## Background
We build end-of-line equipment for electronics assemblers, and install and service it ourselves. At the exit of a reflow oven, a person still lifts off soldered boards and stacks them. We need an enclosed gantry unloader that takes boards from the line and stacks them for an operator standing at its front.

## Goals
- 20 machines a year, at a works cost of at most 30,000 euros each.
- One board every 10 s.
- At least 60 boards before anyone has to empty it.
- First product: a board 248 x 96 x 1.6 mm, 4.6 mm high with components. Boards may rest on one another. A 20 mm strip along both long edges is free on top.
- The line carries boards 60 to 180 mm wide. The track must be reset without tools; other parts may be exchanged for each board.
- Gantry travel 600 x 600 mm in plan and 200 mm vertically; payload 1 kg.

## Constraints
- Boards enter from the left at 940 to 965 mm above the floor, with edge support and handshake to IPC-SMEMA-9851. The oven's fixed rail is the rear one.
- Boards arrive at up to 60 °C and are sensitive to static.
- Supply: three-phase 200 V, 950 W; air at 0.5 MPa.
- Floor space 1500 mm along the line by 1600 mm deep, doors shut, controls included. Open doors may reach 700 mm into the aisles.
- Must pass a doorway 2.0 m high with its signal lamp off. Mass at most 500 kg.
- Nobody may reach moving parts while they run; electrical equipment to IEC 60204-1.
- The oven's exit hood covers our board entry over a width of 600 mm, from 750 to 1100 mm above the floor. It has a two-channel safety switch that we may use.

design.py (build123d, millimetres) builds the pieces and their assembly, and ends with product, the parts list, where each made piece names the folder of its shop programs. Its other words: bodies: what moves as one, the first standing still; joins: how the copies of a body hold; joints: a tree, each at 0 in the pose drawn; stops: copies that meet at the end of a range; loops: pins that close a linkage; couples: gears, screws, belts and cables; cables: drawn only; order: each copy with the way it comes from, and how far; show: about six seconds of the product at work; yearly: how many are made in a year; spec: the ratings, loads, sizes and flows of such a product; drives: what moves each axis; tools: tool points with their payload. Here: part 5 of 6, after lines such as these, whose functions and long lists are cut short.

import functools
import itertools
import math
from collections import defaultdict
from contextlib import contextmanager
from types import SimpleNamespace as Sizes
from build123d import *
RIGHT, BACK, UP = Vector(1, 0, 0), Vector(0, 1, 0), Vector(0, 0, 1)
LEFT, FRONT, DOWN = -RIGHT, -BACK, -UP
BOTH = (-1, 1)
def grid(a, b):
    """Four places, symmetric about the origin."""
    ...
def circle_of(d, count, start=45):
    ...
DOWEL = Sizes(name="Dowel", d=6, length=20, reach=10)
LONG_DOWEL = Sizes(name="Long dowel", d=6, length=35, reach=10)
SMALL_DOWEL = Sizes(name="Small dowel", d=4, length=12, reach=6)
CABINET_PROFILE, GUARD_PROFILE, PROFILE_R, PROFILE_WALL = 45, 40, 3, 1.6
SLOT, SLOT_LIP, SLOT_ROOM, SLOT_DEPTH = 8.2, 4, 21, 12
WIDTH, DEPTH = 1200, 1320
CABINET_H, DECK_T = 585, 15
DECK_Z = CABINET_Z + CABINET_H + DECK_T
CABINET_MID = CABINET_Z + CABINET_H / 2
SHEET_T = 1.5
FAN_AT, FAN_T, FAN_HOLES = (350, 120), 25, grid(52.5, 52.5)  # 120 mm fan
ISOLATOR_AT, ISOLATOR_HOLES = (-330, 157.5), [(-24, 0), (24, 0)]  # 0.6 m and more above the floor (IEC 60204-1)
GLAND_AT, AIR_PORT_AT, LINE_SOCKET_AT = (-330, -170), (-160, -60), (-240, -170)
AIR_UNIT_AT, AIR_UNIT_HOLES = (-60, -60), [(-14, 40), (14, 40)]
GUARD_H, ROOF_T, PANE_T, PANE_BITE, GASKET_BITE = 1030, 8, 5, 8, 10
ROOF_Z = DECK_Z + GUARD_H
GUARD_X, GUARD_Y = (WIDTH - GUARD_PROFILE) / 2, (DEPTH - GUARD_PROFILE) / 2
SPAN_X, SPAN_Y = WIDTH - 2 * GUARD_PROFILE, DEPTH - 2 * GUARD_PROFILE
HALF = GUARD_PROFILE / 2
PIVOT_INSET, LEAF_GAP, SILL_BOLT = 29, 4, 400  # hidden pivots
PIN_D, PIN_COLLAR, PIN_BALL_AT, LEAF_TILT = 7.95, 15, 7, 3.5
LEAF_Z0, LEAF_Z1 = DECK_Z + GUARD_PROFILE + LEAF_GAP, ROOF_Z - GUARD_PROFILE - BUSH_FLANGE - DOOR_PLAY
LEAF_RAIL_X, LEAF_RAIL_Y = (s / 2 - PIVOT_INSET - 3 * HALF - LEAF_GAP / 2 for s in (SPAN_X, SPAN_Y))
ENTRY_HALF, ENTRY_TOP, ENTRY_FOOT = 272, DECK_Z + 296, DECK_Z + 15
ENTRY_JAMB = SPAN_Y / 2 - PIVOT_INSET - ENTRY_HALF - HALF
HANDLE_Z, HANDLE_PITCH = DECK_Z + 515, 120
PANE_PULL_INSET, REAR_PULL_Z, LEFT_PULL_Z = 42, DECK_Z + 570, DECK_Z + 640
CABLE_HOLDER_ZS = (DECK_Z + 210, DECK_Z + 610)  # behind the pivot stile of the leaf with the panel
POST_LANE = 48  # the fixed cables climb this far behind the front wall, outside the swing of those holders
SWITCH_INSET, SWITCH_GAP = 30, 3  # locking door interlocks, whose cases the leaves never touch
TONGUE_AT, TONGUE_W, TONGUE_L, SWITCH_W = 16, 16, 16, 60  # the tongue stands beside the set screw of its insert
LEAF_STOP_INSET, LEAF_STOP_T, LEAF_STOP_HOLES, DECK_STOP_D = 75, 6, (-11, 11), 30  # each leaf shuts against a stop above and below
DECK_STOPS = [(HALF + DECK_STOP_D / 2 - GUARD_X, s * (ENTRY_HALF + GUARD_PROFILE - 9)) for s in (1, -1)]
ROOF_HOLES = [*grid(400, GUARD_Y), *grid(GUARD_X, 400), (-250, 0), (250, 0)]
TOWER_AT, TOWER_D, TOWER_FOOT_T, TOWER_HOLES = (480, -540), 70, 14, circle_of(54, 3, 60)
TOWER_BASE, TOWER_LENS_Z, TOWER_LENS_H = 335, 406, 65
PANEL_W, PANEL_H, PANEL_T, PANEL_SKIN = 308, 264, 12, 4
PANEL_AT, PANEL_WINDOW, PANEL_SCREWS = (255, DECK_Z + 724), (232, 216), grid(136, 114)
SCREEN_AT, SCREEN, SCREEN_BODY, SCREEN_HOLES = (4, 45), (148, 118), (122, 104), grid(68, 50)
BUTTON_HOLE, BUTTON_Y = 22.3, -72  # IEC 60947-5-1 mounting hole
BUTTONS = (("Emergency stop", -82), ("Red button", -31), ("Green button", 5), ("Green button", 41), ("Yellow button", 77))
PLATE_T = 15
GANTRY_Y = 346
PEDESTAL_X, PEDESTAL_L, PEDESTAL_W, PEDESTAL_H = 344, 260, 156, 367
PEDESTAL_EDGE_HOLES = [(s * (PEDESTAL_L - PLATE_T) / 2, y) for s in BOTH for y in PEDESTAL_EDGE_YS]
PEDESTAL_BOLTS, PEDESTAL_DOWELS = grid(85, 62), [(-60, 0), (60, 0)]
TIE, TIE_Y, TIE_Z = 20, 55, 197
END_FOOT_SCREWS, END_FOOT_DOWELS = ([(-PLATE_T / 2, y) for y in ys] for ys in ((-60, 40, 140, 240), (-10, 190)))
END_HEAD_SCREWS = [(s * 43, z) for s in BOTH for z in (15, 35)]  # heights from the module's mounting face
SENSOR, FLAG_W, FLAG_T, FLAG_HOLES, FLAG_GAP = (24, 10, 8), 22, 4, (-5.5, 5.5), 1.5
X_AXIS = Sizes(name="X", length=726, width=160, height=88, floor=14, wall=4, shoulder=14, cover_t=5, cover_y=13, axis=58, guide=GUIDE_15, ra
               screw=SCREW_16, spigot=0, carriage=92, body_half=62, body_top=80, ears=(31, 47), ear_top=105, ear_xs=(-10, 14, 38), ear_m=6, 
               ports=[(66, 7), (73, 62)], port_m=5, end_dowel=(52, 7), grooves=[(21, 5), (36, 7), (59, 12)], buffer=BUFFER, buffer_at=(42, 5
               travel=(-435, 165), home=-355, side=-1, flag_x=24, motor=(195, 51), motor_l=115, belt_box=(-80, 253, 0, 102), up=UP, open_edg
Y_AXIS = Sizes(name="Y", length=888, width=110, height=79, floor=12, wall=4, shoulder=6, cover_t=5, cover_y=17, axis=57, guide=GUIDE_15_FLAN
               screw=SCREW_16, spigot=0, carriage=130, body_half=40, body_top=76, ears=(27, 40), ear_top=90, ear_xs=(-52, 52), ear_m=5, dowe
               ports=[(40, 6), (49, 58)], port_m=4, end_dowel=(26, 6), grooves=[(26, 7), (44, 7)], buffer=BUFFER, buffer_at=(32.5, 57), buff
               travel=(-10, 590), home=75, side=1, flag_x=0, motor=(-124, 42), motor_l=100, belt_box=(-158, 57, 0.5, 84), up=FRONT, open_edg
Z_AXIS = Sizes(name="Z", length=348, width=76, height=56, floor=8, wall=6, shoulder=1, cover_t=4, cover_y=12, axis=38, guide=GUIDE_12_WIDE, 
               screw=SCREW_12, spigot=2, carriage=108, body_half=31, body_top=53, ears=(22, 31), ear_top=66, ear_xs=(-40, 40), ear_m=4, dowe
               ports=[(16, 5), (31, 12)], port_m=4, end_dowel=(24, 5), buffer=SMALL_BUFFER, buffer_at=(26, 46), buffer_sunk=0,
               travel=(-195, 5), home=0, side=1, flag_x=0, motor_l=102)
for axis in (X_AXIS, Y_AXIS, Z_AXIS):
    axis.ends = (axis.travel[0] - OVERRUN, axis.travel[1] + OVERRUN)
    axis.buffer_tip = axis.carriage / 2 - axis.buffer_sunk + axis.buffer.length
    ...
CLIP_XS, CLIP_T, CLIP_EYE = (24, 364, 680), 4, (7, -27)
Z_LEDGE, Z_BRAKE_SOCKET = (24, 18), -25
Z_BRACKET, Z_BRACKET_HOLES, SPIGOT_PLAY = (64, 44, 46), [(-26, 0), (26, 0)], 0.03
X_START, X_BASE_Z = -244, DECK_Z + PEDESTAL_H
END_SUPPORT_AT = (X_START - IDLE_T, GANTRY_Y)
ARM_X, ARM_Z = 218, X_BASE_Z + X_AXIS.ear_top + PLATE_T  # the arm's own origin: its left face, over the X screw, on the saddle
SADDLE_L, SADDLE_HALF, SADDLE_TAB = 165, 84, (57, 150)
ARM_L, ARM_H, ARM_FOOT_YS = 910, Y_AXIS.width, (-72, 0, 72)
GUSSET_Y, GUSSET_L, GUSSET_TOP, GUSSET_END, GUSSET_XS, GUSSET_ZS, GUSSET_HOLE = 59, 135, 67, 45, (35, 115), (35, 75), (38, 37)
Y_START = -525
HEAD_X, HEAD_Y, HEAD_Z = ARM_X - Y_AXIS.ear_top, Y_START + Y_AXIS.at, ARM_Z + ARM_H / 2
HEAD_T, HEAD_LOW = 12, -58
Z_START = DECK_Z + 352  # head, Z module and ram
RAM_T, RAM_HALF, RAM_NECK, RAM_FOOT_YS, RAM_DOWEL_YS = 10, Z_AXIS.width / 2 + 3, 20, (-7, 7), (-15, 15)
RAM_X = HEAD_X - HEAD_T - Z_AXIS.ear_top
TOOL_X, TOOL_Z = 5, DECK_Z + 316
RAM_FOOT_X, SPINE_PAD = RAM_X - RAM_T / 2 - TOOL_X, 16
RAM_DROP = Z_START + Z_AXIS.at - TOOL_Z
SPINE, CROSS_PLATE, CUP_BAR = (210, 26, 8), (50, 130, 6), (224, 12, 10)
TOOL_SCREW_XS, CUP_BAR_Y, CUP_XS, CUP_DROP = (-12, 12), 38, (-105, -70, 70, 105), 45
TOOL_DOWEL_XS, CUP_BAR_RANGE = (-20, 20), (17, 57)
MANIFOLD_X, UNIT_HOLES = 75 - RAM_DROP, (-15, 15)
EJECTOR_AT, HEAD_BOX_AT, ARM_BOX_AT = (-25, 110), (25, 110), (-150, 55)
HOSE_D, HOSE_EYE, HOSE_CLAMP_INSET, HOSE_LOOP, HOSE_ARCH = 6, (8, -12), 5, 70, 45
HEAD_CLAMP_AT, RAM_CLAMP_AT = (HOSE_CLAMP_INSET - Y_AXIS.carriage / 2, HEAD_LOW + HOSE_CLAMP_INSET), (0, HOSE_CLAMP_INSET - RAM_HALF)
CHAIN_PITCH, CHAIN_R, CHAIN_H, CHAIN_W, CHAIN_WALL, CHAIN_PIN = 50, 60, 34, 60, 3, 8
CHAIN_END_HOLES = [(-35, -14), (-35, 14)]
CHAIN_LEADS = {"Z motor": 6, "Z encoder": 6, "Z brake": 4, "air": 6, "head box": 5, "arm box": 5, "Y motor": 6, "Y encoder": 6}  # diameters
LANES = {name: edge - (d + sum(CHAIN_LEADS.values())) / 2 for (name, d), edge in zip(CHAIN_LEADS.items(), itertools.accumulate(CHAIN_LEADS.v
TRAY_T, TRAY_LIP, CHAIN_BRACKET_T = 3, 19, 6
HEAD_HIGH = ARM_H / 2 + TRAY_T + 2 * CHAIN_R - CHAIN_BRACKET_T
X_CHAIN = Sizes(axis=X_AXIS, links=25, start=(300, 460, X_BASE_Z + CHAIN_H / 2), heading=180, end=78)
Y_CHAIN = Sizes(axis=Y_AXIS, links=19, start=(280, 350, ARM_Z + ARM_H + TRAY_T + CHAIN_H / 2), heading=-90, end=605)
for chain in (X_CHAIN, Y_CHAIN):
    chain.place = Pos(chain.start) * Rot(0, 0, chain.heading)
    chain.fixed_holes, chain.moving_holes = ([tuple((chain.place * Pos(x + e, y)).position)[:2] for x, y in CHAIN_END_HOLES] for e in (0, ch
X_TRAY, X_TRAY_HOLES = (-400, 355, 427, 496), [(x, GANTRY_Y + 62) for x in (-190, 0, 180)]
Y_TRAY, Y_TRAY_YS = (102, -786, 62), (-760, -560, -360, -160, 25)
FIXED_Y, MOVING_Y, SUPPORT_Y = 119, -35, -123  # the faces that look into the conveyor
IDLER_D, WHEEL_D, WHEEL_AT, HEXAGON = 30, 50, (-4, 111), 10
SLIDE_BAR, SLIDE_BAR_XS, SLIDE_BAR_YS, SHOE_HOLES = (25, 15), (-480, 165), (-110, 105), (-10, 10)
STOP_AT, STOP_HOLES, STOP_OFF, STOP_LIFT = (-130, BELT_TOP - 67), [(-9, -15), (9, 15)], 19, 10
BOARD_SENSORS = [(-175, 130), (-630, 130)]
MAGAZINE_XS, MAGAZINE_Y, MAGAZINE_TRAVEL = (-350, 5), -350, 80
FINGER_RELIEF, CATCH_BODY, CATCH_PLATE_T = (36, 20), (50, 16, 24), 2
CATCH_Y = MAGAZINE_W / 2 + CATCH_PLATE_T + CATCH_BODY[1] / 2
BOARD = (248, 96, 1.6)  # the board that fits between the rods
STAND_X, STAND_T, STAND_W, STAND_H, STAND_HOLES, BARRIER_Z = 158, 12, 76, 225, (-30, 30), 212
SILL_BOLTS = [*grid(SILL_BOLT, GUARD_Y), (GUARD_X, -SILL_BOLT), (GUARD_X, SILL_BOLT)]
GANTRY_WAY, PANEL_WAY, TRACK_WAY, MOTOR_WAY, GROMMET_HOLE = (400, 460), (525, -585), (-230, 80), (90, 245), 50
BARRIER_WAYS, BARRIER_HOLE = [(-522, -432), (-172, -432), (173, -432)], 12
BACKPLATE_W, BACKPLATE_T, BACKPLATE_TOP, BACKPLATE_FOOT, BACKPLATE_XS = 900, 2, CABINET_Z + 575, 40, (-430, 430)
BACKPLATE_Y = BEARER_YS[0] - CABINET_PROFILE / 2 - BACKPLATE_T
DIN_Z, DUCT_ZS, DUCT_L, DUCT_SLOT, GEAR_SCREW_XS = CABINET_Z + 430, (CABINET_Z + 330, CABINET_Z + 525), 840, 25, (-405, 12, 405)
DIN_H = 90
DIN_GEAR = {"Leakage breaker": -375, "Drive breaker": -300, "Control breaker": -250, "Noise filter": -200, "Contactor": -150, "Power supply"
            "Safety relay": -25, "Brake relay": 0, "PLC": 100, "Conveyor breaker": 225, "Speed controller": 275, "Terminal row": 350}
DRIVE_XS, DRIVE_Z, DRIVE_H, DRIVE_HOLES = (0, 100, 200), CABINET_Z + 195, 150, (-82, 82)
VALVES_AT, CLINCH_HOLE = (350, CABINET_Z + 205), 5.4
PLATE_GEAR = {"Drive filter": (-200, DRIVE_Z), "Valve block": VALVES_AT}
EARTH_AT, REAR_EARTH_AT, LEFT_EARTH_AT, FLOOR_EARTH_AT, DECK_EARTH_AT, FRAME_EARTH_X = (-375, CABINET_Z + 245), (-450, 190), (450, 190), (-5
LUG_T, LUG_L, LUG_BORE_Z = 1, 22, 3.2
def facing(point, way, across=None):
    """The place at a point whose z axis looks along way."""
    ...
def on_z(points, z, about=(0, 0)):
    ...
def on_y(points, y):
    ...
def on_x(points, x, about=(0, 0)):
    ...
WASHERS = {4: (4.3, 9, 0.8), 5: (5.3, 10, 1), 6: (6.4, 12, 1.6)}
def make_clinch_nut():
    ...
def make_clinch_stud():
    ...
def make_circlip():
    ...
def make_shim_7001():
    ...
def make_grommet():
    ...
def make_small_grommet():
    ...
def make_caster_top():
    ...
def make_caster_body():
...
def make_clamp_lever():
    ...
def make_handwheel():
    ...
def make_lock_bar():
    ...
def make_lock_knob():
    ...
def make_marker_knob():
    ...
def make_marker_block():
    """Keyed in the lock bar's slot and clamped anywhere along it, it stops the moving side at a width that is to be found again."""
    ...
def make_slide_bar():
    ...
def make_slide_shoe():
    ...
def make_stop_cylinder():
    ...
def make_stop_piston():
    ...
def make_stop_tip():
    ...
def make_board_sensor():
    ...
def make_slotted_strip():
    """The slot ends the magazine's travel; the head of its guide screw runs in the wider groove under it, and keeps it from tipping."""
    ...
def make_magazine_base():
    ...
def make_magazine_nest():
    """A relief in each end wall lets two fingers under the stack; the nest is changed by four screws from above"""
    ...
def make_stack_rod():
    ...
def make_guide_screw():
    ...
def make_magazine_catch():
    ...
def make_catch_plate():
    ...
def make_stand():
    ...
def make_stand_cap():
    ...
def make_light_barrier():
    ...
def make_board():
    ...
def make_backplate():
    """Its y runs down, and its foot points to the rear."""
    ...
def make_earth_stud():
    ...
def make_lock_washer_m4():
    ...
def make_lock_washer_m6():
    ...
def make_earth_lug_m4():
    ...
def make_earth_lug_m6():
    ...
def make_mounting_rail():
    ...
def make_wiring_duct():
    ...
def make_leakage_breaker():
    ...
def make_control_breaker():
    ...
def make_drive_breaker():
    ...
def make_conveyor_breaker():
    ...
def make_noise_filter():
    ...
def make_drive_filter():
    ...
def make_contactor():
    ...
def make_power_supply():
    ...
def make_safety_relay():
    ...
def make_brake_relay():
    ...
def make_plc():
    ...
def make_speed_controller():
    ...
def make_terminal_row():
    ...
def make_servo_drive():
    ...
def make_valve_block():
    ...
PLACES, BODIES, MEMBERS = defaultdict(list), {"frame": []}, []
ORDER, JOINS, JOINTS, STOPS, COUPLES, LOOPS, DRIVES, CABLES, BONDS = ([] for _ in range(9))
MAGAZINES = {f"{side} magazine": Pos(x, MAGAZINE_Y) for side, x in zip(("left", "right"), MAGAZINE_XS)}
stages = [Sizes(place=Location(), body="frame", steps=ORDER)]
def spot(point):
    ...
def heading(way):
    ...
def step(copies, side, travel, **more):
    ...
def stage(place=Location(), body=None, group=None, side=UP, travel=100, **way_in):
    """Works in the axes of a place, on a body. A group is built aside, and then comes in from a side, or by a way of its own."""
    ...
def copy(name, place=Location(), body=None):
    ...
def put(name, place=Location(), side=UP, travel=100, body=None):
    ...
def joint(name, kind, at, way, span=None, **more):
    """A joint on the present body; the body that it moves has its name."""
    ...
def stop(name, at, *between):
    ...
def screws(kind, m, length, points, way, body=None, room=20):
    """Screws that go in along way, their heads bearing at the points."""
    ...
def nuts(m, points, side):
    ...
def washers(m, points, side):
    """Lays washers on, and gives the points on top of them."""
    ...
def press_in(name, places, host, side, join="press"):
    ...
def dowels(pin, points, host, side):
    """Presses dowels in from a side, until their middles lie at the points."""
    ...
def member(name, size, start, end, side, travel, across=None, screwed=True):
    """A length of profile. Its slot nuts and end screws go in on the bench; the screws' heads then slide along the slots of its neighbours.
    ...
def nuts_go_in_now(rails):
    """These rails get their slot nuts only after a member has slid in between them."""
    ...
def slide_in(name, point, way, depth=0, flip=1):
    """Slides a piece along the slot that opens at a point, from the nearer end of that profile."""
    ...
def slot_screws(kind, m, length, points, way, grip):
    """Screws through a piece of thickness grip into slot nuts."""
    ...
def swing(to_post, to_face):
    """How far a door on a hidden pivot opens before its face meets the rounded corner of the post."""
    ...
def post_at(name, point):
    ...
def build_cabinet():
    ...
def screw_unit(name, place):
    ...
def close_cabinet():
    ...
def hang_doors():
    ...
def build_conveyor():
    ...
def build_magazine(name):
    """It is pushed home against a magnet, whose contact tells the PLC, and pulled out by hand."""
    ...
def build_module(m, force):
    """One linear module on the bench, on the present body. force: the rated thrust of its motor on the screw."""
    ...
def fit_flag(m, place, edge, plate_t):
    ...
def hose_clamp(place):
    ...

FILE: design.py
def build_gantry():
    x_place = Pos(X_START, GANTRY_Y, X_BASE_Z)
    y_place = facing((ARM_X, Y_START, HEAD_Z), LEFT, BACK)
    z_place = facing((HEAD_X - HEAD_T, HEAD_Y, Z_START), LEFT, UP)
    pedestal, arm, head = Pos(PEDESTAL_X, GANTRY_Y, DECK_Z), Pos(ARM_X, GANTRY_Y, ARM_Z), Pos(HEAD_X, HEAD_Y, HEAD_Z)
    with stage(pedestal):
        with stage(group="pedestal", travel=300):
            dowels(DOWEL, PEDESTAL_DOWELS, put("Pedestal plate"), DOWN)
            step([copy("Pedestal side", Rot(0, 0, turn) * Pos((PEDESTAL_L - PLATE_T) / 2, 0, PLATE_T)) for turn in (0, 180)], UP, 50)
            screws("Cap", 6, 20, on_z(PEDESTAL_EDGE_HOLES, 7), UP)
        screws("Cap", 8, 25, on_z(PEDESTAL_BOLTS, PLATE_T), DOWN)
        top = put("Pedestal plate", facing((0, 0, PEDESTAL_H), DOWN))
        screws("Cap", 6, 20, on_z(PEDESTAL_EDGE_HOLES, PEDESTAL_H - 7), DOWN)
        dowels(DOWEL, on_z(PEDESTAL_DOWELS, PEDESTAL_H), top, UP)
    with stage(x_place, group="X module"):
        build_module(X_AXIS, 680)
        with stage(facing((0, -X_AXIS.width / 2, X_AXIS.floor / 2), FRONT)):
            step([copy("Lead clip", Pos(x, 0)) for x in CLIP_XS], UP, 30)
            screws("Button", 3, 10, [(x, 0, CLIP_T) for x in CLIP_XS], DOWN)
    with stage(pedestal):
        screws("Cap", 8, 25, on_z(PEDESTAL_BOLTS, PEDESTAL_H - PLATE_T), UP)
        for s in BOTH:
            put("Pedestal tie", Pos(0, s * TIE_Y, PLATE_T + TIE_Z), BACK * s, 50)
        for s in BOTH:
            screws("Cap", 8, 20, [(s * (PEDESTAL_L / 2 - 9), t * TIE_Y, PLATE_T + TIE_Z) for t in BOTH], LEFT * s)
    # The end support's head is tightened last and before the arm goes on: its clearance holes take up the error in height
    with stage(Pos(*END_SUPPORT_AT, DECK_Z)):
        with stage(group="X end support", path=[list(UP * (DOWEL.reach + 2)), list(LEFT * 100)]):
            dowels(DOWEL, END_FOOT_DOWELS, put("X end support"), DOWN)
        screws("Cap", 6, 25, on_z(END_FOOT_SCREWS, -DECK_T), UP, room=2 * CABINET_PROFILE)
        screws("Cap", 8, 25, on_x(END_HEAD_SCREWS, -PLATE_T, (0, PEDESTAL_H)), RIGHT)
    put("X chain tray", Pos(0, 0, X_BASE_Z - TRAY_T), BACK)
    screws("Button", 5, 12, on_z(X_TRAY_HOLES, X_BASE_Z - TRAY_T), UP)
    with stage(body="x"):
        with stage(arm):
            with stage(group="arm"):
                dowels(DOWEL, on_x(ARM_DOWELS, 0), put("Arm plate"), LEFT)
                step([copy("Gusset", Pos(PLATE_T, s * GUSSET_Y)) for s in BOTH], RIGHT, 50)
                screws("Cap", 6, 20, on_x(ARM_GUSSET_HOLES, 7), RIGHT)
                dowels(LONG_DOWEL, on_z(SADDLE_DOWELS, -PLATE_T / 2), put("Saddle", side=DOWN), DOWN)
                screws("Cap", 6, 20, on_z(SADDLE_UNDER_HOLES, 7 - PLATE_T), UP)
            screws("Cap", 6, 20, on_z(SADDLE_HOLES, -7), DOWN)
        fit_flag(X_AXIS, x_place, SADDLE_HALF, PLATE_T)
        with stage(y_place, group="Y module", path=[list(LEFT * 20), list(UP * 150)]):
            build_module(Y_AXIS, 340)
        with stage(arm):
            screws("Cap", 6, 20, on_x(ARM_MOUNTS, PLATE_T - 7), LEFT)
            screw_unit("Sensor box", facing((PLATE_T, *ARM_BOX_AT), RIGHT))
            put("Y chain tray", Pos(0, 0, ARM_H))
            screws("Button", 5, 10, [(PLATE_T / 2, y, ARM_H + TRAY_T) for y in Y_TRAY_YS], DOWN)
    with stage(body="y"):
        with stage(group="head", side=LEFT):
            with stage(z_place):
                build_module(Z_AXIS, 180)
            with stage(head):
                dowels(DOWEL, on_x(Y_AXIS.ear_dowels, 0) + on_x(HEAD_DOWELS, -HEAD_T), put("Head plate", side=RIGHT), RIGHT)
                screws("Cap", 4, 12, on_x(HEAD_MOUNTS, -7), LEFT)
                screw_unit("Ejector", facing((0, *EJECTOR_AT), RIGHT, UP))
                screw_unit("Sensor box", facing((0, *HEAD_BOX_AT), RIGHT, UP))
        fit_flag(Y_AXIS, y_place, -HEAD_LOW, HEAD_T)
        with stage(head):
            screws("Cap", 5, 16, on_x(Y_AXIS.ear_holes, 6 - HEAD_T), RIGHT)
            hose_clamp(facing((-HEAD_T, *HEAD_CLAMP_AT), LEFT, UP))
            put("Chain bracket", Pos(0, 0, HEAD_HIGH))
            screws("Button", 5, 16, [(-HEAD_T / 2, y, HEAD_HIGH + CHAIN_BRACKET_T) for y in HEAD_TOP_YS], DOWN)
    with stage(body="z"):
        ram = z_place * Pos(Z_AXIS.at, 0, Z_AXIS.ear_top)
        with stage(group="tool", side=LEFT, travel=200):
            with stage(ram):
                dowels(SMALL_DOWEL, Z_AXIS.ear_dowels, put("Ram"), UP)
                screw_unit("Vacuum manifold", Pos(MANIFOLD_X, 0, RAM_T))
                hose_clamp(Pos(*RAM_CLAMP_AT, RAM_T))
            with stage(Pos(TOOL_X, HEAD_Y, TOOL_Z)):
                build_tool()
        with stage(ram):
            screws("Cap", 4, 12, on_z(Z_AXIS.ear_holes, RAM_T - 5), DOWN)
        fit_flag(Z_AXIS, z_place, RAM_HALF, RAM_T)
    lay_chain(X_CHAIN, "frame", "x")
    lay_chain(Y_CHAIN, "x", "y")


def build_tool():
    under_spine, under_plate = -SPINE[2], -SPINE[2] - CROSS_PLATE[2]
    with stage(group="spine", side=DOWN):
        dowels(SMALL_DOWEL, [(RAM_FOOT_X, y, 0) for y in RAM_DOWEL_YS] + [(x, 0, under_spine) for x in TOOL_DOWEL_XS], put("Tool spine"), UP)
    screws("Cap", 5, 20, [(RAM_FOOT_X, y, under_spine) for y in RAM_FOOT_YS], UP)
    put("Tool cross plate", Pos(0, 0, under_spine), DOWN)
    screws("Cap", 4, 12, [(x, 0, under_plate) for x in TOOL_SCREW_XS], UP)
    step([copy("Cup bar", Pos(0, s * CUP_BAR_Y, under_plate)) for s in BOTH], DOWN, 30)
    screws("Cap", 4, 12, [(x, s * CUP_BAR_Y, under_spine) for x in TOOL_SCREW_XS for s in BOTH], DOWN)
    step([copy("Suction cup", Pos(x, s * CUP_BAR_Y, under_plate - CUP_BAR[2])) for x in CUP_XS for s in BOTH], DOWN, 30)


def chain_pins(chain, travel):
    """The pins of a chain that lies in its tray and rolls round its bend, with its axis at travel."""
    def along(s):
        angle = min(max((s - straight) / CHAIN_R, 0), math.pi)
        return min(s, straight) + CHAIN_R * math.sin(angle) - max(s - straight - math.pi * CHAIN_R, 0), CHAIN_R * (1 - math.cos(angle))

    straight = chain.links * CHAIN_PITCH / 2
    for _ in range(5):
        s, pins = 0, [(0, 0)]
        while len(pins) <= chain.links:
            for _ in range(6):
                s += CHAIN_PITCH - math.dist(along(s), pins[-1])
            pins.append(along(s))
        straight += (chain.end - travel - pins[-1][0]) / 2
    return pins


def chain_slopes(chain, travel):
    pins = chain_pins(chain, travel)
    return [abs(math.degrees(math.atan2(b[1] - a[1], b[0] - a[0]))) for a, b in zip(pins, pins[1:])]


def chain_pose(chain, travel):
    now, drawn = chain_slopes(chain, travel), chain_slopes(chain, 0)
    return {name: round(now[k] - now[k - 1] - drawn[k] + drawn[k - 1], 3) for k, name in chain.hinges.items()}


def lay_chain(chain, fixed, moving):
    """The links that pass through the bend have hinges; the others always lie straight."""
    pins, slopes = chain_pins(chain, 0), chain_slopes(chain, 0)
    first = sum(a < 0.001 for a in chain_slopes(chain, chain.axis.ends[1]))
    last = sum(a < 179.999 for a in chain_slopes(chain, chain.axis.ends[0]))
    chain.hinges = {k: f"{moving} chain {k}" for k in range(first, last)}
    bend = math.degrees(2 * math.asin(CHAIN_PITCH / 2 / CHAIN_R))
    with stage(chain.place):
        ends = ((Location(), fixed), (Pos(chain.end, 0, 2 * CHAIN_R), moving))
        links, before = [copy(name, *end) for end in ends for name in ("Chain end", "Cable clamp")], fixed
        for k, (pin, slope) in enumerate(zip(on_y(pins, 0), slopes)):
            body = chain.hinges.get(k, fixed if k < first else moving)
            links.append(copy("Outer link" if k % 2 else "Inner link", Pos(pin) * Rot(0, -slope, 0), body))
            if k in chain.hinges:
                drawn = slope - slopes[k - 1]
                joint(body, "hinge", pin, FRONT, (math.floor(-100 * drawn + 0.01) / 100, round(bend - drawn + 0.1, 1)), limp=True, on=before)
                before = body
        LOOPS.append({"between": [before, moving], "at": spot(on_y(pins, 0)[last]), "axis": heading(FRONT)})
        step(links, BACK, 100, in_place="threaded")
        for body, x, z, sheet in ((fixed, 0, 0, TRAY_T), (moving, chain.end, 2 * CHAIN_R, CHAIN_BRACKET_T * (chain is Y_CHAIN))):
            with stage(Pos(x, 0, z - CHAIN_H / 2), body):
                screws("Button", 5, 16, on_z(CHAIN_END_HOLES, CHAIN_WALL), DOWN)
                if sheet:
                    nuts(5, on_z(CHAIN_END_HOLES, -sheet), DOWN)


def build_operator_panel():
    put("Operator plate")
    screws("Button", 5, 25, on_z(PANEL_SCREWS, PANEL_T), DOWN)
    nuts(5, washers(5, on_z(PANEL_SCREWS, -PANE_T), DOWN), DOWN)
    put("Touch panel", Pos(*SCREEN_AT, PANEL_T))
    screws("Button", 4, 10, on_z(SCREEN_HOLES, PANEL_T - PANEL_SKIN, SCREEN_AT), UP)
    step([copy(name, Pos(x, BUTTON_Y, PANEL_T)) for name, x in BUTTONS], UP, 80)
    step([copy("Button nut", facing((x, BUTTON_Y, PANEL_T - PANEL_SKIN), DOWN)) for _, x in BUTTONS], DOWN, 60)


def build_leaf(name, wall, out):
    """A glazed leaf: x runs from its pivot to the middle of the wall, and out points away from the machine.
    It is set on its foot pin leaning out, swung upright under the top rail, and held by a pin from above; so each comes off by itself."""
    size, entry = GUARD_PROFILE, wall == "left"
    rail, length, seal = ("Short leaf rail", LEAF_RAIL_X, "Short gasket") if wall in ("front", "rear") else ("Long leaf rail", LEAF_RAIL_Y, "Entry gasket" if entry else "Long gasket")
    glass = "Panel pane" if name == PANEL_LEAF else {"front": "Front pane", "right": "Side pane", "rear": "Rear pane", "left": "Entry pane"}[wall]
    meeting, foot = length + size, DECK_Z + LEAF_GAP if entry else LEAF_Z0
    angle = swing(PIVOT_INSET, HALF)
    joint(name, "hinge", (0, 0, foot), RIGHT.cross(out), (0, angle))
    lean = {"at": spot(out * (PIN_COLLAR / 2) + UP * (foot - PIN_BALL_AT)), "axis": heading(UP.cross(out)), "angle": LEAF_TILT}
    with stage(body=name, group=name, turn=lean, path=[list(UP * 15), heading(out * 200)]):
        member("Entry pivot stile" if entry else "Leaf stile", size, (0, 0, foot), (0, 0, LEAF_Z1), out, 100, screwed=False)
        member("Entry meeting stile" if entry else "Leaf stile", size, (meeting, 0, ENTRY_TOP if entry else foot), (meeting, 0, LEAF_Z1), out, 100, screwed=False)
        if entry:
            bottom = put("Entry jamb", Pos(ENTRY_JAMB, 0, ENTRY_FOOT), out)
            member("Entry lintel", size, (ENTRY_JAMB + HALF, 0, ENTRY_TOP + HALF), (meeting - HALF, 0, ENTRY_TOP + HALF), DOWN, 400)
            member("Entry foot rail", size, (HALF, 0, ENTRY_FOOT + HALF), (ENTRY_JAMB - HALF, 0, ENTRY_FOOT + HALF), DOWN, 80)
        else:
            bottom = member(rail, size, (HALF, 0, foot + HALF), (meeting - HALF, 0, foot + HALF), DOWN, 80)
        with stage(group=f"{name} glazing", travel=GUARD_H):
            pane = put(glass, Rot(90, 0, 0))
            step([copy(seal, Rot(90, 0, 0))], None, None, in_place="wound")
        top = member(rail, size, (HALF, 0, LEAF_Z1 - HALF), (meeting - HALF, 0, LEAF_Z1 - HALF), UP, 80)
        for insert, inset in (("Leaf strike", LEAF_STOP_INSET), ("Switch target", SWITCH_INSET)):
            at = Vector(meeting - HALF - inset, 0, LEAF_Z1 - HALF) - out * HALF
            slide_in(insert, at, out, flip=-1)
            screws("Set", 4, 10, [at + out * (SLOT_DEPTH - 10)], out)
        put("Foot pin", facing((0, 0, foot), DOWN), DOWN, 30)
        if wall in ("front", "right"):
            with stage(facing(Vector(meeting, 0, HANDLE_Z) + out * HALF, out, UP)):
                put("Bow handle")
                slot_screws("Cap", 6, 20, [(s * HANDLE_PITCH / 2, 0, 10) for s in BOTH], DOWN, 10)
        else:
            at = Vector(meeting - HALF - PANE_PULL_INSET, 0, LEFT_PULL_Z if entry else REAR_PULL_Z) + out * (PANE_T / 2)
            JOINS.append([put("Pane pull", facing(at, -out), out, 60), pane, "snap"])
        if name == PANEL_LEAF:
            with stage(facing((PANEL_AT[0], PANE_T / 2, PANEL_AT[1]), out, LEFT)):
                build_operator_panel()
            for z in CABLE_HOLDER_ZS:
                with stage(facing(UP * z - out * HALF, -out, UP)):
                    put("Cable holder")
                    slot_screws("Button", 5, 16, [(0, 0, 6)], DOWN, 6)
    put("Pivot pin", Pos(0, 0, LEAF_Z1), UP, 70, name)
    stop(name, angle, top, post_at("Guard post", (0, 0, 0)))
    inside = RIGHT * (meeting - HALF - LEAF_STOP_INSET) - out * HALF
    stop(name, 0, top, leaf_stop(inside + UP * (ROOF_Z - HALF), -out, UP))
    if entry:
        stop(name, 0, bottom, put("Deck stop", stages[-1].place.inverse() * Pos(*DECK_STOPS[len(PLACES["Deck stop"])], DECK_Z), UP, 30))
    else:
        stop(name, 0, bottom, leaf_stop(inside + UP * (DECK_Z + HALF), -out, DOWN))
    return meeting - HALF - SWITCH_INSET + TONGUE_AT


def leaf_stop(at, inward, away):
    """On the inner face of a rail or sill; away points from the leaf to that rail."""
    with stage(facing(at, inward, away.cross(inward))):
        plate = put("Leaf stop", travel=30)
        slot_screws("Button", 6, 16, [(x, 0, LEAF_STOP_T) for x in LEAF_STOP_HOLES], DOWN, LEAF_STOP_T)
    return plate


PANEL_LEAF = "front leaf 2"
WALLS = {"front": (0, GUARD_Y, SPAN_X, "cross"), "right": (90, GUARD_X, SPAN_Y, "side"), "rear": (180, GUARD_Y, SPAN_X, "cross"), "left": (270, GUARD_X, SPAN_Y, "side")}
SWITCHES = []


def build_guard():
    size = GUARD_PROFILE
    walls = [(wall, Rot(0, 0, turn) * Pos(0, -off), span / 2, kind) for wall, (turn, off, span, kind) in WALLS.items()]

    def bushes(name, host, half, z, way):
        press_in(name, [facing((s * (half - PIVOT_INSET), 0, z), way) for s in BOTH], host, way)

    for wall, place, half, kind in walls:
        with stage(place):
            if wall == "left":
                bushes("Deck bush", "Deck-1", half, DECK_Z, UP)
            else:
                bushes("Pivot bush", member(f"Guard {kind} sill", size, (-half, 0, DECK_Z + HALF), (half, 0, DECK_Z + HALF), FRONT, 100, UP), half, DECK_Z + size, UP)
    screws("Cap", 8, 40, on_z(SILL_BOLTS, DECK_Z + size - SLOT_DEPTH - 1), DOWN)
    step([copy("Guard post", Pos(x, y, DECK_Z)) for x, y in grid(GUARD_X, GUARD_Y)], UP, 100)

    def top_rail(place, half, kind):
        with stage(place):
            bushes("Pivot bush", member(f"Guard {kind} rail", size, (-half, 0, ROOF_Z - HALF), (half, 0, ROOF_Z - HALF), UP, 80, DOWN), half, ROOF_Z - size, DOWN)

    with stage(group="roof frame"):
        for _, *side_wall in walls[1::2]:
            top_rail(*side_wall)
        member("Roof beam", size, (-SPAN_X / 2, 0, ROOF_Z - HALF), (SPAN_X / 2, 0, ROOF_Z - HALF), FRONT, DEPTH / 2 + 50)
        nuts_go_in_now(MEMBERS[-3:-1])
    for wall, *cross_wall in walls[::2]:
        with stage(group=f"{wall} top rail"):
            top_rail(*cross_wall)
    for wall, place, half, kind in walls:
        for k, s in enumerate(BOTH):
            with stage(place * Pos(s * (half - PIVOT_INSET), 0) * Rot(0, 0, 180 * k)):
                target_x = build_leaf(f"{wall} leaf {k + 1}", wall, BACK * s)
            SWITCHES.append(place * facing((s * (half - PIVOT_INSET - target_x), HALF, ROOF_Z - HALF), BACK, LEFT))
            with stage(SWITCHES[-1]):
                put("Guard switch", travel=30)
                slot_screws("Button", 5, 20, [(x, 0, 10) for x in UNIT_HOLES], DOWN, 10)
    with stage(Pos(0, 0, ROOF_Z)):
        with stage(group="roof"):
            put("Roof")
            with stage(Pos(*TOWER_AT, ROOF_T)):
                stack = ("Green lens", "Amber lens", "Red lens", "Tower cap")
                step([copy("Tower pole"), *(copy(name, Pos(0, 0, TOWER_LENS_Z + k * TOWER_LENS_H)) for k, name in enumerate(stack))], UP, 50)
                screws("Button", 4, 30, on_z(TOWER_HOLES, TOWER_FOOT_T), DOWN)
                nuts(4, washers(4, on_z(TOWER_HOLES, -ROOF_T), DOWN), DOWN)
        slot_screws("Button", 6, 20, washers(6, on_z(ROOF_HOLES, ROOF_T), UP), DOWN, ROOF_T + WASHERS[6][2])


build_cabinet()
with stage(Pos(0, 0, DECK_Z)):
    step([copy("Slide bar", Pos(x, 0)) for x in SLIDE_BAR_XS], UP, 50)
    screws("Cap", 5, 20, [(x, y, SLIDE_BAR[1] - 6) for x in SLIDE_BAR_XS for y in SLIDE_BAR_YS], DOWN)
    build_conveyor()
    for magazine, centre in MAGAZINES.items():
        with stage(centre):
            build_magazine(magazine)
build_gantry()
hang_doors()
close_cabinet()
build_guard()

# ---------------------------------------------------------------- cables and tubes

POWER, SIGNAL, MAINS, EARTH, AIR = "#b8641c rubber", "#55555a rubber", "black rubber", "#6a9a20 rubber", "#3c78c8 plastic"
WIRE, WIRE_D, BOND_LANE = "#24307c rubber", 1.8, 545


def cable(d, finish, *legs):
    """Each leg is a body and the corners of the way on it, which are rounded to three diameters and more, or a chain and a lane in it."""
    through = []
    for body, corners in legs:
        if not isinstance(body, str):
            through += through_chain(body, corners)
            continue
        corners = [Vector(p) for p in corners]
        for k, (a, b) in enumerate(zip(corners, corners[1:])):
            way, r = (b - a).normalized(), min(3.5 * d, (b - a).length / 2)
            ends = [a + way * r * (k > 0), b - way * r * (k < len(corners) - 2)]
            through += [[body, list(p), list(way)] for p in ends[(ends[1] - ends[0]).length < 0.1:]]
    CABLES.append({"d": d, "finish": finish, "through": through})


def through_chain(chain, lane):
    fixed, moving = ("frame", "x") if chain is X_CHAIN else ("x", "y")
    with stage(chain.place):
        pins = [Vector(p) for p in on_y(chain_pins(chain, 0), lane)]
        return [[chain.hinges.get(k, fixed if k < min(chain.hinges) else moving), spot((a + b) / 2), heading((b - a).normalized())] for k, (a, b) in enumerate(zip(pins, pins[1:]))]


def terminal(gear, slot=0, top=True):
    """From a terminal of a unit on the backplate into the nearest duct. A number is one of the servo drives."""
    y, level = BACKPLATE_Y - 18 - 8 * (len(CABLES) % 5), 7 * (len(CABLES) // 5 % 3 - 1)
    if gear in DIN_GEAR:
        x, z, duct = DIN_GEAR[gear] + slot * DUCT_SLOT, DIN_Z + (DIN_H if top else -DIN_H) / 2, DUCT_ZS[top]
    elif gear in PLATE_GEAR:
        x, y, z, duct = PLATE_GEAR[gear][0] + slot * DUCT_SLOT, max(y, BACKPLATE_Y - 42), PLATE_GEAR[gear][1] + DIN_H / 2, DUCT_ZS[0]
    else:
        x, z, duct = DRIVE_XS[gear], DRIVE_Z + DRIVE_H / 2, DUCT_ZS[0]
    return [(x, y, z), (x, y, duct + level)]


def feed(start, x, y):
    """On from a duct, round the right edge of the backplate, to a place under the deck."""
    lane, (_, duct_y, z) = BACKPLATE_W / 2 + 10 + 5 * (len(CABLES) % 5), start[-1]
    return [*start, (lane, duct_y, z), (lane, y, z), (x, y, z)]

def wire_cabinet():
    wall, (gland_x, gland_z), (air_x, air_z) = DEPTH / 2, (-GLAND_AT[0], CABINET_MID + GLAND_AT[1]), (-AIR_PORT_AT[0], CABINET_MID + AIR_PORT_AT[1])
    switch_z, stud = CABINET_MID + ISOLATOR_AT[1], (EARTH_AT[0], BACKPLATE_Y - LUG_T - 3.2, EARTH_AT[1])
    cable(11, MAINS, ("frame", [(gland_x, wall + 60, gland_z), (gland_x, wall - 50, gland_z), (gland_x, wall - 50, switch_z - 31)]))
    cable(9, MAINS, ("frame", [*feed(terminal("Leakage breaker"), gland_x, wall - 140), (gland_x, wall - 140, switch_z), (gland_x, wall - 60, switch_z)]))
    round_edge = -BACKPLATE_W / 2 - 20
    cable(4, EARTH, ("frame", [(gland_x + 20, wall - 50, switch_z - 31), (gland_x + 20, wall - 50, gland_z), (gland_x + 20, wall - 90, gland_z),
                               (round_edge, wall - 90, gland_z), (round_edge, stud[1], gland_z), (*stud[:2], gland_z), (*stud[:2], stud[2] - LUG_L + 8)]))
    row = terminal("Terminal row", 1, False)
    cable(4, EARTH, ("frame", [*row, (stud[0], *row[1][1:]), (stud[0], row[1][1], DUCT_ZS[0] - 25), (stud[0], stud[1] - LUG_T, stud[2] + 35), (stud[0], stud[1] - LUG_T, stud[2] + LUG_L - 8)]))
    for body, at_lug, loop in BONDS:
        start = terminal("Terminal row", 0, False)
        (x, y, _), (_, duct_y, duct_z) = (loop or at_lug)[-1], start[1]
        tail = [(x, y, duct_z), (math.copysign(BOND_LANE, x), y, duct_z), (math.copysign(BOND_LANE, x), duct_y, duct_z), *start[::-1]]
        cable(4, EARTH, *([(body, at_lug + loop[:1]), ("frame", loop[1:] + tail)] if loop else [(body, at_lug + tail)]))
    links = [(7, MAINS, ("Leakage breaker", -1, False), ("Drive breaker", -1, False)), (7, MAINS, ("Drive breaker", 0, False), ("Drive filter", -1)),
             (7, MAINS, ("Drive filter", 0), ("Contactor", 0, False)), (5, MAINS, ("Leakage breaker", 1, False), ("Control breaker", 0, False)),
             (5, MAINS, ("Control breaker",), ("Noise filter",)), (5, MAINS, ("Noise filter", 0, False), ("Power supply", 0, False)),
             *((6, MAINS, ("Contactor", 0, False), (k,)) for k in range(3)), *((5, MAINS, ("Drive filter", 1), (k,)) for k in range(3)),
             (5, MAINS, ("Contactor", 0, False), ("Conveyor breaker", 0, False)), (5, MAINS, ("Conveyor breaker",), ("Speed controller",)),
             (5, SIGNAL, ("Power supply",), ("Terminal row", -1)), (4, SIGNAL, ("Terminal row", 0, False), ("PLC", 3, False)),
             (4, SIGNAL, ("Terminal row", -1, False), ("Safety relay", 0, False)), (5, SIGNAL, ("Safety relay",), ("Contactor",)),
             *((5, SIGNAL, ("Safety relay", 0, False), (k,)) for k in range(3)), *((4, SIGNAL, ("Terminal row", -1, False), (k,)) for k in range(3)),
             (4, SIGNAL, ("Terminal row",), ("Brake relay",)), (4, SIGNAL, ("Safety relay",), ("Brake relay",)), (4, SIGNAL, ("Brake relay", 0, False), (2,)),
             (4, SIGNAL, ("Safety relay", 0, False), ("PLC", -3, False)), (4, SIGNAL, ("PLC", 3, False), ("Speed controller", 0, False)),
             *((5, SIGNAL, ("PLC", slot, False), (k,)) for k, slot in enumerate((-2, 2, 1))), (4, SIGNAL, ("PLC", -1, False), ("Valve block",))]
    for d, finish, a, b in links:
        cable(d, finish, ("frame", terminal(*a) + terminal(*b)[::-1]))
    fan_x, fan_top = -FAN_AT[0], CABINET_MID + FAN_AT[1] + 60
    for s in BOTH:
        cable(WIRE_D, WIRE, ("frame", [*feed(terminal("Terminal row", s), fan_x + 3 * s, wall - 12), (fan_x + 3 * s, wall - 12, fan_top)]))
    x, z = -LINE_SOCKET_AT[0], CABINET_MID + LINE_SOCKET_AT[1]
    for gear, pin_x in ((("PLC", -2, False), x - 3), (("Safety relay", 0, False), x + 3)):
        cable(5, SIGNAL, ("frame", [*feed(terminal(*gear), pin_x, wall - 70), (pin_x, wall - 70, z), (pin_x, wall + SHEET_T - 20, z)]))
    outlet, valve_y, edge = 20 - AIR_UNIT_AT[0], BACKPLATE_Y - 25, BACKPLATE_W / 2 + 60
    cable(8, AIR, ("frame", [(outlet, wall + 25, air_z), (outlet + 30, wall + 25, air_z), (outlet + 30, wall + 85, air_z), (air_x, wall + 85, air_z), (air_x, wall - 120, air_z),
                             (edge, wall - 120, air_z), (edge, valve_y, air_z), (VALVES_AT[0] + 30, valve_y, air_z)]))


def wire_gantry():
    (x_pin, x_y, x_low), (y_x, y_pin, y_low) = X_CHAIN.start, Y_CHAIN.start
    x_high, y_high, riser, turn = x_low + 2 * CHAIN_R, y_low + 2 * CHAIN_R, ARM_X + SADDLE_L - 30, y_pin - Y_CHAIN.end + 85
    way_x, way_y = GANTRY_WAY

    def to_arm(start, lane, *onward):
        y = x_y - lane
        return [("frame", [*feed(start, way_x, y), (way_x, y, x_low), (x_pin, y, x_low)]), (X_CHAIN, lane), ("x", [(x_pin - X_CHAIN.end, y, x_high), *onward])]

    def to_head(start, lane, height, *onward):
        y, x = x_y - lane, y_x + lane
        return [*to_arm(start, lane, (riser, y, x_high), (riser, y, y_low), (x, y, y_low), (x, y_pin, y_low)), (Y_CHAIN, lane),
                ("y", [(x, y_pin - Y_CHAIN.end, y_high), (x, turn, y_high), (x, turn, height), (x, onward[0][1], height), *onward])]

    for k, (lead, finish) in enumerate((("motor", POWER), ("encoder", SIGNAL))):
        x, y, z = X_START + X_AXIS.end + servo_sockets(X_AXIS.motor_l)[k], GANTRY_Y + X_AXIS.motor[0], X_BASE_Z + X_AXIS.motor[1] - 38
        riser_x = way_x + 10 - 20 * k
        cable(6, finish, ("frame", [*feed(terminal(0), riser_x, way_y + 10), (riser_x, way_y + 10, z - 90), (x, y, z - 60), (x, y, z)]))
        lane = LANES[f"Y {lead}"]
        x, y, z = ARM_X - Y_AXIS.motor[1] + 38, Y_START + Y_AXIS.end + servo_sockets(Y_AXIS.motor_l)[k], HEAD_Z - Y_AXIS.motor[0]
        cable(6, finish, *to_arm(terminal(1), lane, (riser, x_y - lane, x_high), (riser, x_y - lane, z), (riser, y, z), (x, y, z)))
    z_leads = (("Z motor", POWER, (2,)), ("Z encoder", SIGNAL, (2,)), ("Z brake", SIGNAL, ("Brake relay", 0, False)))
    for (lead, finish, gear), socket in zip(z_leads, (*servo_sockets(Z_AXIS.motor_l), Z_BRAKE_SOCKET)):
        z = Z_START + Z_AXIS.end + Z_BRACKET[2] - socket
        cable(CHAIN_LEADS[lead], finish, *to_head(terminal(*gear), LANES[lead], z, (HEAD_X - HEAD_T - Z_AXIS.axis + 28, HEAD_Y, z)))
    ejector_y, box_y, box_z, over = HEAD_Y + EJECTOR_AT[0], HEAD_Y + HEAD_BOX_AT[0], HEAD_Z + HEAD_BOX_AT[1], y_high + 45
    cable(6, AIR, *to_head(terminal("Valve block", 1), LANES["air"], over, (HEAD_X + 12, ejector_y, over), (HEAD_X + 12, ejector_y, box_z + 35)))
    drop = HEAD_X + 70
    cable(5, SIGNAL, *to_head(terminal("Terminal row", 1), LANES["head box"], over, (drop, ejector_y - 8, over), (drop, ejector_y - 8, box_z), (drop, box_y, box_z), (HEAD_X + 20, box_y, box_z)))
    cable(3, SIGNAL, ("y", [(HEAD_X + 10, box_y - 13, box_z), (HEAD_X + 10, ejector_y + 10, box_z)]))
    arm_box, clear_x = Vector(ARM_X + PLATE_T + 10, GANTRY_Y + ARM_BOX_AT[0], ARM_Z + ARM_BOX_AT[1]), ARM_X + SADDLE_L
    lane = LANES["arm box"]
    cable(5, SIGNAL, *to_arm(terminal("Terminal row", 1), lane, (clear_x, x_y - lane, x_high), (clear_x, x_y - lane, arm_box.Z), (clear_x, arm_box.Y, arm_box.Z), arm_box + RIGHT * 10))
    for k, (gear, (dy, dz)) in enumerate(zip(((0,), ("PLC", 2), (0,)), circle_of(4, 3))):
        x, y, z = X_START + X_AXIS.sensor_xs[k] + 8, GANTRY_Y - X_AXIS.width / 2 - CLIP_EYE[0] + dy, X_BASE_Z + 3
        lane, riser_y = X_BASE_Z + X_AXIS.floor / 2 + CLIP_EYE[1] + dz, way_y - 12 + 5 * k
        cable(3, SIGNAL, ("frame", [*feed(terminal(*gear), way_x - 10, riser_y), (way_x - 10, riser_y, lane), (way_x - 10, y, lane), (x, y, lane), (x, y, z)]))
        x, y, z, port = ARM_X - 2, Y_START + Y_AXIS.sensor_xs[k] - 8, ARM_Z - 5, arm_box.Y + 6 * k - 6
        cable(3, SIGNAL, ("x", [(x, y, z), (arm_box.X, y, z), (arm_box.X, port, z), (arm_box.X, port, arm_box.Z - 13)]))
        x, y, z, port = HEAD_X - HEAD_T - 4, HEAD_Y + Z_AXIS.width / 2 + SENSOR[1], Z_START + Z_AXIS.sensor_xs[k] + 8, box_z + 6 * k - 6
        cable(3, SIGNAL, ("y", [(x, y, z), (x, y + 32, z), (x, y + 32, port), (HEAD_X + 10, y + 32, port), (HEAD_X + 10, box_y + 13, port)]))
    x, z = RAM_X - RAM_T - 8, TOOL_Z + RAM_DROP + MANIFOLD_X
    on_head, on_ram = ((place * Pos(0, HOSE_EYE[1], HOSE_EYE[0])).position for place in PLACES["Hose clamp"])
    low, high, middle = on_head.Z - HOSE_LOOP, on_ram.Z + HOSE_ARCH, (on_head + on_ram) / 2
    cable(HOSE_D, AIR, ("y", [(HEAD_X + 18, ejector_y - 10, box_z), (HEAD_X + 18, on_head.Y, box_z), (on_head.X, on_head.Y, box_z), (on_head.X, on_head.Y, low), (middle.X, middle.Y, low)]),
          ("z", [on_ram, (on_ram.X, on_ram.Y, high), (x, HEAD_Y, high), (x, HEAD_Y, z + 25)]))
    for s in BOTH:
        for cup_x, port in zip(CUP_XS, (15, 5, -5, -15)):
            y, beside = HEAD_Y + s * CUP_BAR_Y, HEAD_Y + s * (Z_AXIS.width / 2 + 3)  # the tubes pass beside the Z module
            cable(4, AIR, ("z", [(x, HEAD_Y + s * 15, z + port), (x, beside, z + port), (TOOL_X + cup_x, beside, z + port), (TOOL_X + cup_x, beside, TOOL_Z + 6), (TOOL_X + cup_x, y, TOOL_Z - 8)]))


def wire_deck():
    x, y = MOTOR_WAY
    motor_z = DECK_Z + WHEEL_AT[1] - 34
    cable(6, POWER, ("frame", [*feed(terminal("Speed controller"), x, y + 10), (x, y + 10, motor_z), (x, FIXED_Y + PLATE_T + 76, motor_z)]))
    x, y, low = TRACK_WAY[0], FIXED_Y - 26, DECK_Z + 25
    for s, (sensor_x, z) in zip((1, -1), BOARD_SENSORS):
        cable(3, SIGNAL, ("frame", [*feed(terminal("PLC", 1), x + 10 * s, y), (x + 10 * s, y, low), (sensor_x, y, low), (sensor_x, y, DECK_Z + z - 15)]))
    for s in BOTH:
        port, run = STOP_AT[0] + 7 * s, low + 20 - 4 * s
        cable(4, AIR, ("frame", [*feed(terminal("Valve block", -1), x + 3 * s, y), (x + 3 * s, y, run), (port, y, run), (port, y, DECK_Z + STOP_AT[1] - 25)]))
    for head_x in (centre + s * (STAND_X + STAND_T / 2 + 2) for centre in MAGAZINE_XS for s in BOTH):
        x, y = min(BARRIER_WAYS, key=lambda way: abs(way[0] - head_x))
        start = terminal("PLC")
        under = [*start, (DUCT_L / 2 + 20, *start[1][1:]), (DUCT_L / 2 + 20, y, start[1][2]), (x, y, start[1][2])]
        cable(2, SIGNAL, ("frame", [*under, (x, y, DECK_Z + 5), (x, MAGAZINE_Y, DECK_Z + 5), (x, MAGAZINE_Y, DECK_Z + BARRIER_Z), (head_x, MAGAZINE_Y, DECK_Z + BARRIER_Z)]))
    back = MAGAZINE_Y + CATCH_Y + CATCH_BODY[1] / 2
    for (s, centre, way), pin in itertools.product(zip(BOTH, MAGAZINE_XS, BARRIER_WAYS[::2]), BOTH):
        start, x, y, z = terminal("PLC", 1), way[0] + 2.5 * s, way[1] - pin, DECK_Z + 9 + pin
        under = [*start, (DUCT_L / 2 + 20, *start[1][1:]), (DUCT_L / 2 + 20, y, start[1][2]), (x, y, start[1][2])]
        cable(WIRE_D, WIRE, ("frame", [*under, (x, y, z), (x, back + 15, z), (centre, back + 15, z), (centre, back, z)]))


def wire_guard():
    (x, y), pivot = PANEL_WAY, SPAN_X / 2 - PIVOT_INSET
    face, inside = Vector(pivot - PANEL_AT[0], -GUARD_Y - PANE_T / 2 - PANEL_T, PANEL_AT[1]), y - 8
    leads = [(6, SIGNAL, ("PLC", -1), face + (SCREEN_AT[0], 32, SCREEN_AT[1]))]
    for name, at in BUTTONS:
        gear = ("Safety relay",) if name in ("Emergency stop", "Yellow button") else ("PLC", -2)
        pins = (-6, -2, 2, 6) if name == "Emergency stop" else (-4, 4)
        leads += [(WIRE_D, WIRE, gear, face + (at + pin, 42, BUTTON_Y)) for pin in pins]
    for k, (d, finish, gear, end) in enumerate(leads):
        lane, across = x - 5 + 2 * k - d / 2, face.Z - 15 - 2 * k + d / 2
        cable(d, finish, ("frame", [*feed(terminal(*gear), lane, inside), (lane, inside, DECK_Z + 60)]),
              (PANEL_LEAF, [(lane, inside, CABLE_HOLDER_ZS[0]), (lane, inside, across), (end.X, inside, across), (end.X, inside, end.Z), end]))
    post, high = (SPAN_X / 2 - 10, POST_LANE - SPAN_Y / 2), ROOF_Z - HALF

    def up_the_post(start, off):
        return [*feed(start, x + off, y + 5), (x + off, y + 5, DECK_Z + 40), (post[0] - 5, post[1] + off, DECK_Z + 110)]

    cable(6, SIGNAL, ("frame", [*up_the_post(terminal("PLC", -3), 8), (post[0] - 5, post[1] + 8, high - 20), (*TOWER_AT, high - 20), (*TOWER_AT, ROOF_Z + ROOF_T + TOWER_BASE)]))
    ends = [[(place * Pos(s * SWITCH_W / 2, -30, LEAF_STOP_T + 4)).position for s in (1, -1)] for place in SWITCHES[2:] + SWITCHES[:2]]
    for (_, a), (b, _) in zip(ends, ends[1:]):
        corner = [] if min(abs(a.X - b.X), abs(a.Y - b.Y)) < 1 else [(max(a.X, b.X, key=abs), max(a.Y, b.Y, key=abs), a.Z)]
        cable(6, SIGNAL, ("frame", [a, *corner, b]))
    last = ends[-1][1]
    cable(6, SIGNAL, ("frame", [*up_the_post(terminal("Safety relay"), 0), (post[0] - 5, post[1], last.Z), last]))
    cable(4, SIGNAL, ("frame", terminal("PLC", 3) + terminal("Contactor")[::-1]))


wire_cabinet()
wire_gantry()
wire_deck()
wire_guard()

# ---------------------------------------------------------------- one cycle

CUP_Z = TOOL_Z - SPINE[2] - CROSS_PLATE[2] - CUP_BAR[2] - CUP_DROP
OVER_CONVEYOR = (STOP_AT[0] - STOP_TIP[0][0] / 2 - BOARD[0] / 2 - TOOL_X, FIXED_Y - BOARD[1] / 2 - HEAD_Y)
BOARD_TRACK = FIXED_Y - MOVING_Y - BOARD[1] - 1
OVER_MAGAZINE = (MAGAZINE_XS[0] - TOOL_X, MAGAZINE_Y - HEAD_Y)


def traverse(start, end, seconds, feed_in=0):
    """The gantry moves with soft ends, and both chains roll with it."""
    count, moves = round(seconds * 25), []
    for k in range(1, count + 1):
        share = (1 - math.cos(math.pi * k / count)) / 2
        x, y = (round(a + (b - a) * share, 2) for a, b in zip(start, end))
        belts = {"conveyor": round(feed_in * k / count, 1)} if feed_in else {}
        moves.append({"move": {"x": x, "y": y, **chain_pose(X_CHAIN, x), **chain_pose(Y_CHAIN, y), **belts}, "seconds": seconds / count, "steady": True})
    return moves


def dip(to, seconds):
    return [{"move": {"z": round(to + BOARD[2] - CUP_Z, 1)}, "seconds": seconds}, {"move": {"z": Z_AXIS.travel[1]}, "seconds": seconds}]


if __name__ == "__main__":
    assembly = Compound(children=[
        *[at * make_cabinet_side_rail() for at in PLACES["Cabinet side rail"]],  # Cabinet side rail
        *[at * make_cabinet_mullion() for at in PLACES["Cabinet mullion"]],  # Cabinet mullion
        *[at * make_cabinet_cross_rail() for at in PLACES["Cabinet cross rail"]],  # Cabinet cross rail
        *[at * make_floor_panel() for at in PLACES["Floor panel"]],  # Floor panel
        *[at * make_clinch_stud() for at in PLACES["Clinch stud"]],  # Clinch stud
        *[at * make_lock_washer_m4() for at in PLACES["Lock washer M4"]],  # Lock washer M4
        *[at * make_earth_lug_m4() for at in PLACES["Earth lug M4"]],  # Earth lug M4
        *[at * make_backplate() for at in PLACES["Backplate"]],  # Backplate
        *[at * make_clinch_nut() for at in PLACES["Clinch nut"]],  # Clinch nut
        *[at * make_mounting_rail() for at in PLACES["Mounting rail"]],  # Mounting rail
        *[at * make_wiring_duct() for at in PLACES["Wiring duct"]],  # Wiring duct
        *[at * make_leakage_breaker() for at in PLACES["Leakage breaker"]],  # Leakage breaker
        *[at * make_drive_breaker() for at in PLACES["Drive breaker"]],  # Drive breaker
        *[at * make_control_breaker() for at in PLACES["Control breaker"]],  # Control breaker
        *[at * make_noise_filter() for at in PLACES["Noise filter"]],  # Noise filter
        *[at * make_contactor() for at in PLACES["Contactor"]],  # Contactor
        *[at * make_power_supply() for at in PLACES["Power supply"]],  # Power supply
        *[at * make_safety_relay() for at in PLACES["Safety relay"]],  # Safety relay
        *[at * make_brake_relay() for at in PLACES["Brake relay"]],  # Brake relay
        *[at * make_plc() for at in PLACES["PLC"]],  # PLC
        *[at * make_conveyor_breaker() for at in PLACES["Conveyor breaker"]],  # Conveyor breaker
        *[at * make_speed_controller() for at in PLACES["Speed controller"]],  # Speed controller
        *[at * make_terminal_row() for at in PLACES["Terminal row"]],  # Terminal row
        *[at * make_servo_drive() for at in PLACES["Servo drive"]],  # Servo drive
        *[at * make_drive_filter() for at in PLACES["Drive filter"]],  # Drive filter
        *[at * make_valve_block() for at in PLACES["Valve block"]],  # Valve block
        *[at * make_earth_stud() for at in PLACES["Earth stud"]],  # Earth stud
        *[at * make_lock_washer_m6() for at in PLACES["Lock washer M6"]],  # Lock washer M6
        *[at * make_earth_lug_m6() for at in PLACES["Earth lug M6"]],  # Earth lug M6
        *[at * make_cabinet_post() for at in PLACES["Cabinet post"]],  # Cabinet post
        *[at * make_keeper_bar() for at in PLACES["Keeper bar"]],  # Keeper bar
        *[at * make_caster_plate() for at in PLACES["Caster plate"]],  # Caster plate
        *[at * make_caster_top() for at in PLACES["Caster top"]],  # Caster top
        *[at * make_caster_body() for at in PLACES["Caster body"]],  # Caster body
        *[at * make_caster_wheel() for at in PLACES["Caster wheel"]],  # Caster wheel
        *[at * make_caster_foot() for at in PLACES["Caster foot"]],  # Caster foot
        *[at * make_deck() for at in PLACES["Deck"]],  # Deck
        *[at * make_stand() for at in PLACES["Stand"]],  # Stand
        *[at * make_light_barrier() for at in PLACES["Light barrier"]],  # Light barrier
        *[at * make_stand_cap() for at in PLACES["Stand cap"]],  # Stand cap
        *[at * make_grommet() for at in PLACES["Grommet"]],  # Grommet
        *[at * make_small_grommet() for at in PLACES["Small grommet"]],  # Small grommet
        *[at * make_slide_bar() for at in PLACES["Slide bar"]],  # Slide bar
        *[at * make_fixed_side() for at in PLACES["Fixed side"]],  # Fixed side
        *[at * make_rear_foot() for at in PLACES["Rear foot"]],  # Rear foot
        *[at * make_flanged_bush() for at in PLACES["Flanged bush"]],  # Flanged bush
        *[at * make_guide_rod() for at in PLACES["Guide rod"]],  # Guide rod
        *[at * make_stop_sleeve() for at in PLACES["Stop sleeve"]],  # Stop sleeve
        *[at * make_drive_wheel() for at in PLACES["Drive wheel"]],  # Drive wheel
        *[at * make_circlip() for at in PLACES["Circlip"]],  # Circlip
        *[at * make_conveyor_belt() for at in PLACES["Conveyor belt"]],  # Conveyor belt
        *[at * make_belt_rail() for at in PLACES["Belt rail"]],  # Belt rail
        *[at * make_idler_sleeve() for at in PLACES["Idler sleeve"]],  # Idler sleeve
        *[at * make_idler() for at in PLACES["Idler"]],  # Idler
        *[at * make_nip_guard() for at in PLACES["Nip guard"]],  # Nip guard
        *[at * make_board_sensor() for at in PLACES["Board sensor"]],  # Board sensor
        *[at * make_stop_cylinder() for at in PLACES["Stop cylinder"]],  # Stop cylinder
        *[at * make_stop_piston() for at in PLACES["Stop piston"]],  # Stop piston
        *[at * make_stop_tip() for at in PLACES["Stop tip"]],  # Stop tip
        *[at * make_moving_side() for at in PLACES["Moving side"]],  # Moving side
        *[at * make_ball_bushing() for at in PLACES["Ball bushing"]],  # Ball bushing
        *[at * make_slide_shoe() for at in PLACES["Slide shoe"]],  # Slide shoe
        *[at * make_width_nut() for at in PLACES["Width nut"]],  # Width nut
        *[at * make_width_screw() for at in PLACES["Width screw"]],  # Width screw
        *[at * make_support_side() for at in PLACES["Support side"]],  # Support side
        *[at * make_front_foot() for at in PLACES["Front foot"]],  # Front foot
        *[at * make_hexagon_shaft() for at in PLACES["Hexagon shaft"]],  # Hexagon shaft
        *[at * make_gear_motor() for at in PLACES["Gear motor"]],  # Gear motor
        *[at * make_gear_motor_shaft() for at in PLACES["Gear motor shaft"]],  # Gear motor shaft
        *[at * make_lock_bar() for at in PLACES["Lock bar"]],  # Lock bar
        *[at * make_marker_block() for at in PLACES["Marker block"]],  # Marker block
        *[at * make_marker_knob() for at in PLACES["Marker knob"]],  # Marker knob
        *[at * make_lock_knob() for at in PLACES["Lock knob"]],  # Lock knob
        *[at * make_clamp_block() for at in PLACES["Clamp block"]],  # Clamp block
        *[at * make_clamp_lever() for at in PLACES["Clamp lever"]],  # Clamp lever
        *[at * make_handwheel() for at in PLACES["Handwheel"]],  # Handwheel
        *[at * make_magazine_base() for at in PLACES["Magazine base"]],  # Magazine base
        *[at * make_catch_plate() for at in PLACES["Catch plate"]],  # Catch plate
        *[at * make_slotted_strip() for at in PLACES["Slotted strip"]],  # Slotted strip
        *[at * make_guide_screw() for at in PLACES["Guide screw"]],  # Guide screw
        *[at * make_magazine_nest() for at in PLACES["Magazine nest"]],  # Magazine nest
        *[at * make_stack_rod() for at in PLACES["Stack rod"]],  # Stack rod
        *[at * make_magazine_catch() for at in PLACES["Magazine catch"]],  # Magazine catch
        *[at * make_board() for at in PLACES["Board"]],  # Board
        *[at * make_pedestal_plate() for at in PLACES["Pedestal plate"]],  # Pedestal plate
        *[at * make_pedestal_side() for at in PLACES["Pedestal side"]],  # Pedestal side
        *[at * make_x_base() for at in PLACES["X base"]],  # X base
        *[at * make_x_rail() for at in PLACES["X rail"]],  # X rail
        *[at * make_x_carriage() for at in PLACES["X carriage"]],  # X carriage
        *[at * make_buffer() for at in PLACES["Buffer"]],  # Buffer
        *[at * make_x_guide_block() for at in PLACES["X guide block"]],  # X guide block
        *[at * make_x_ball_screw() for at in PLACES["X ball screw"]],  # X ball screw
        *[at * make_x_ball_nut() for at in PLACES["X ball nut"]],  # X ball nut
        *[at * make_x_idle_block() for at in PLACES["X idle block"]],  # X idle block
        *[at * make_x_drive_block() for at in PLACES["X drive block"]],  # X drive block
        *[at * make_shim_7001() for at in PLACES["Shim 7001"]],  # Shim 7001
        *[at * make_locknut_m12() for at in PLACES["Locknut M12"]],  # Locknut M12
        *[at * make_x_motor_plate() for at in PLACES["X motor plate"]],  # X motor plate
        *[at * make_x_motor() for at in PLACES["X motor"]],  # X motor
        *[at * make_x_rotor() for at in PLACES["X rotor"]],  # X rotor
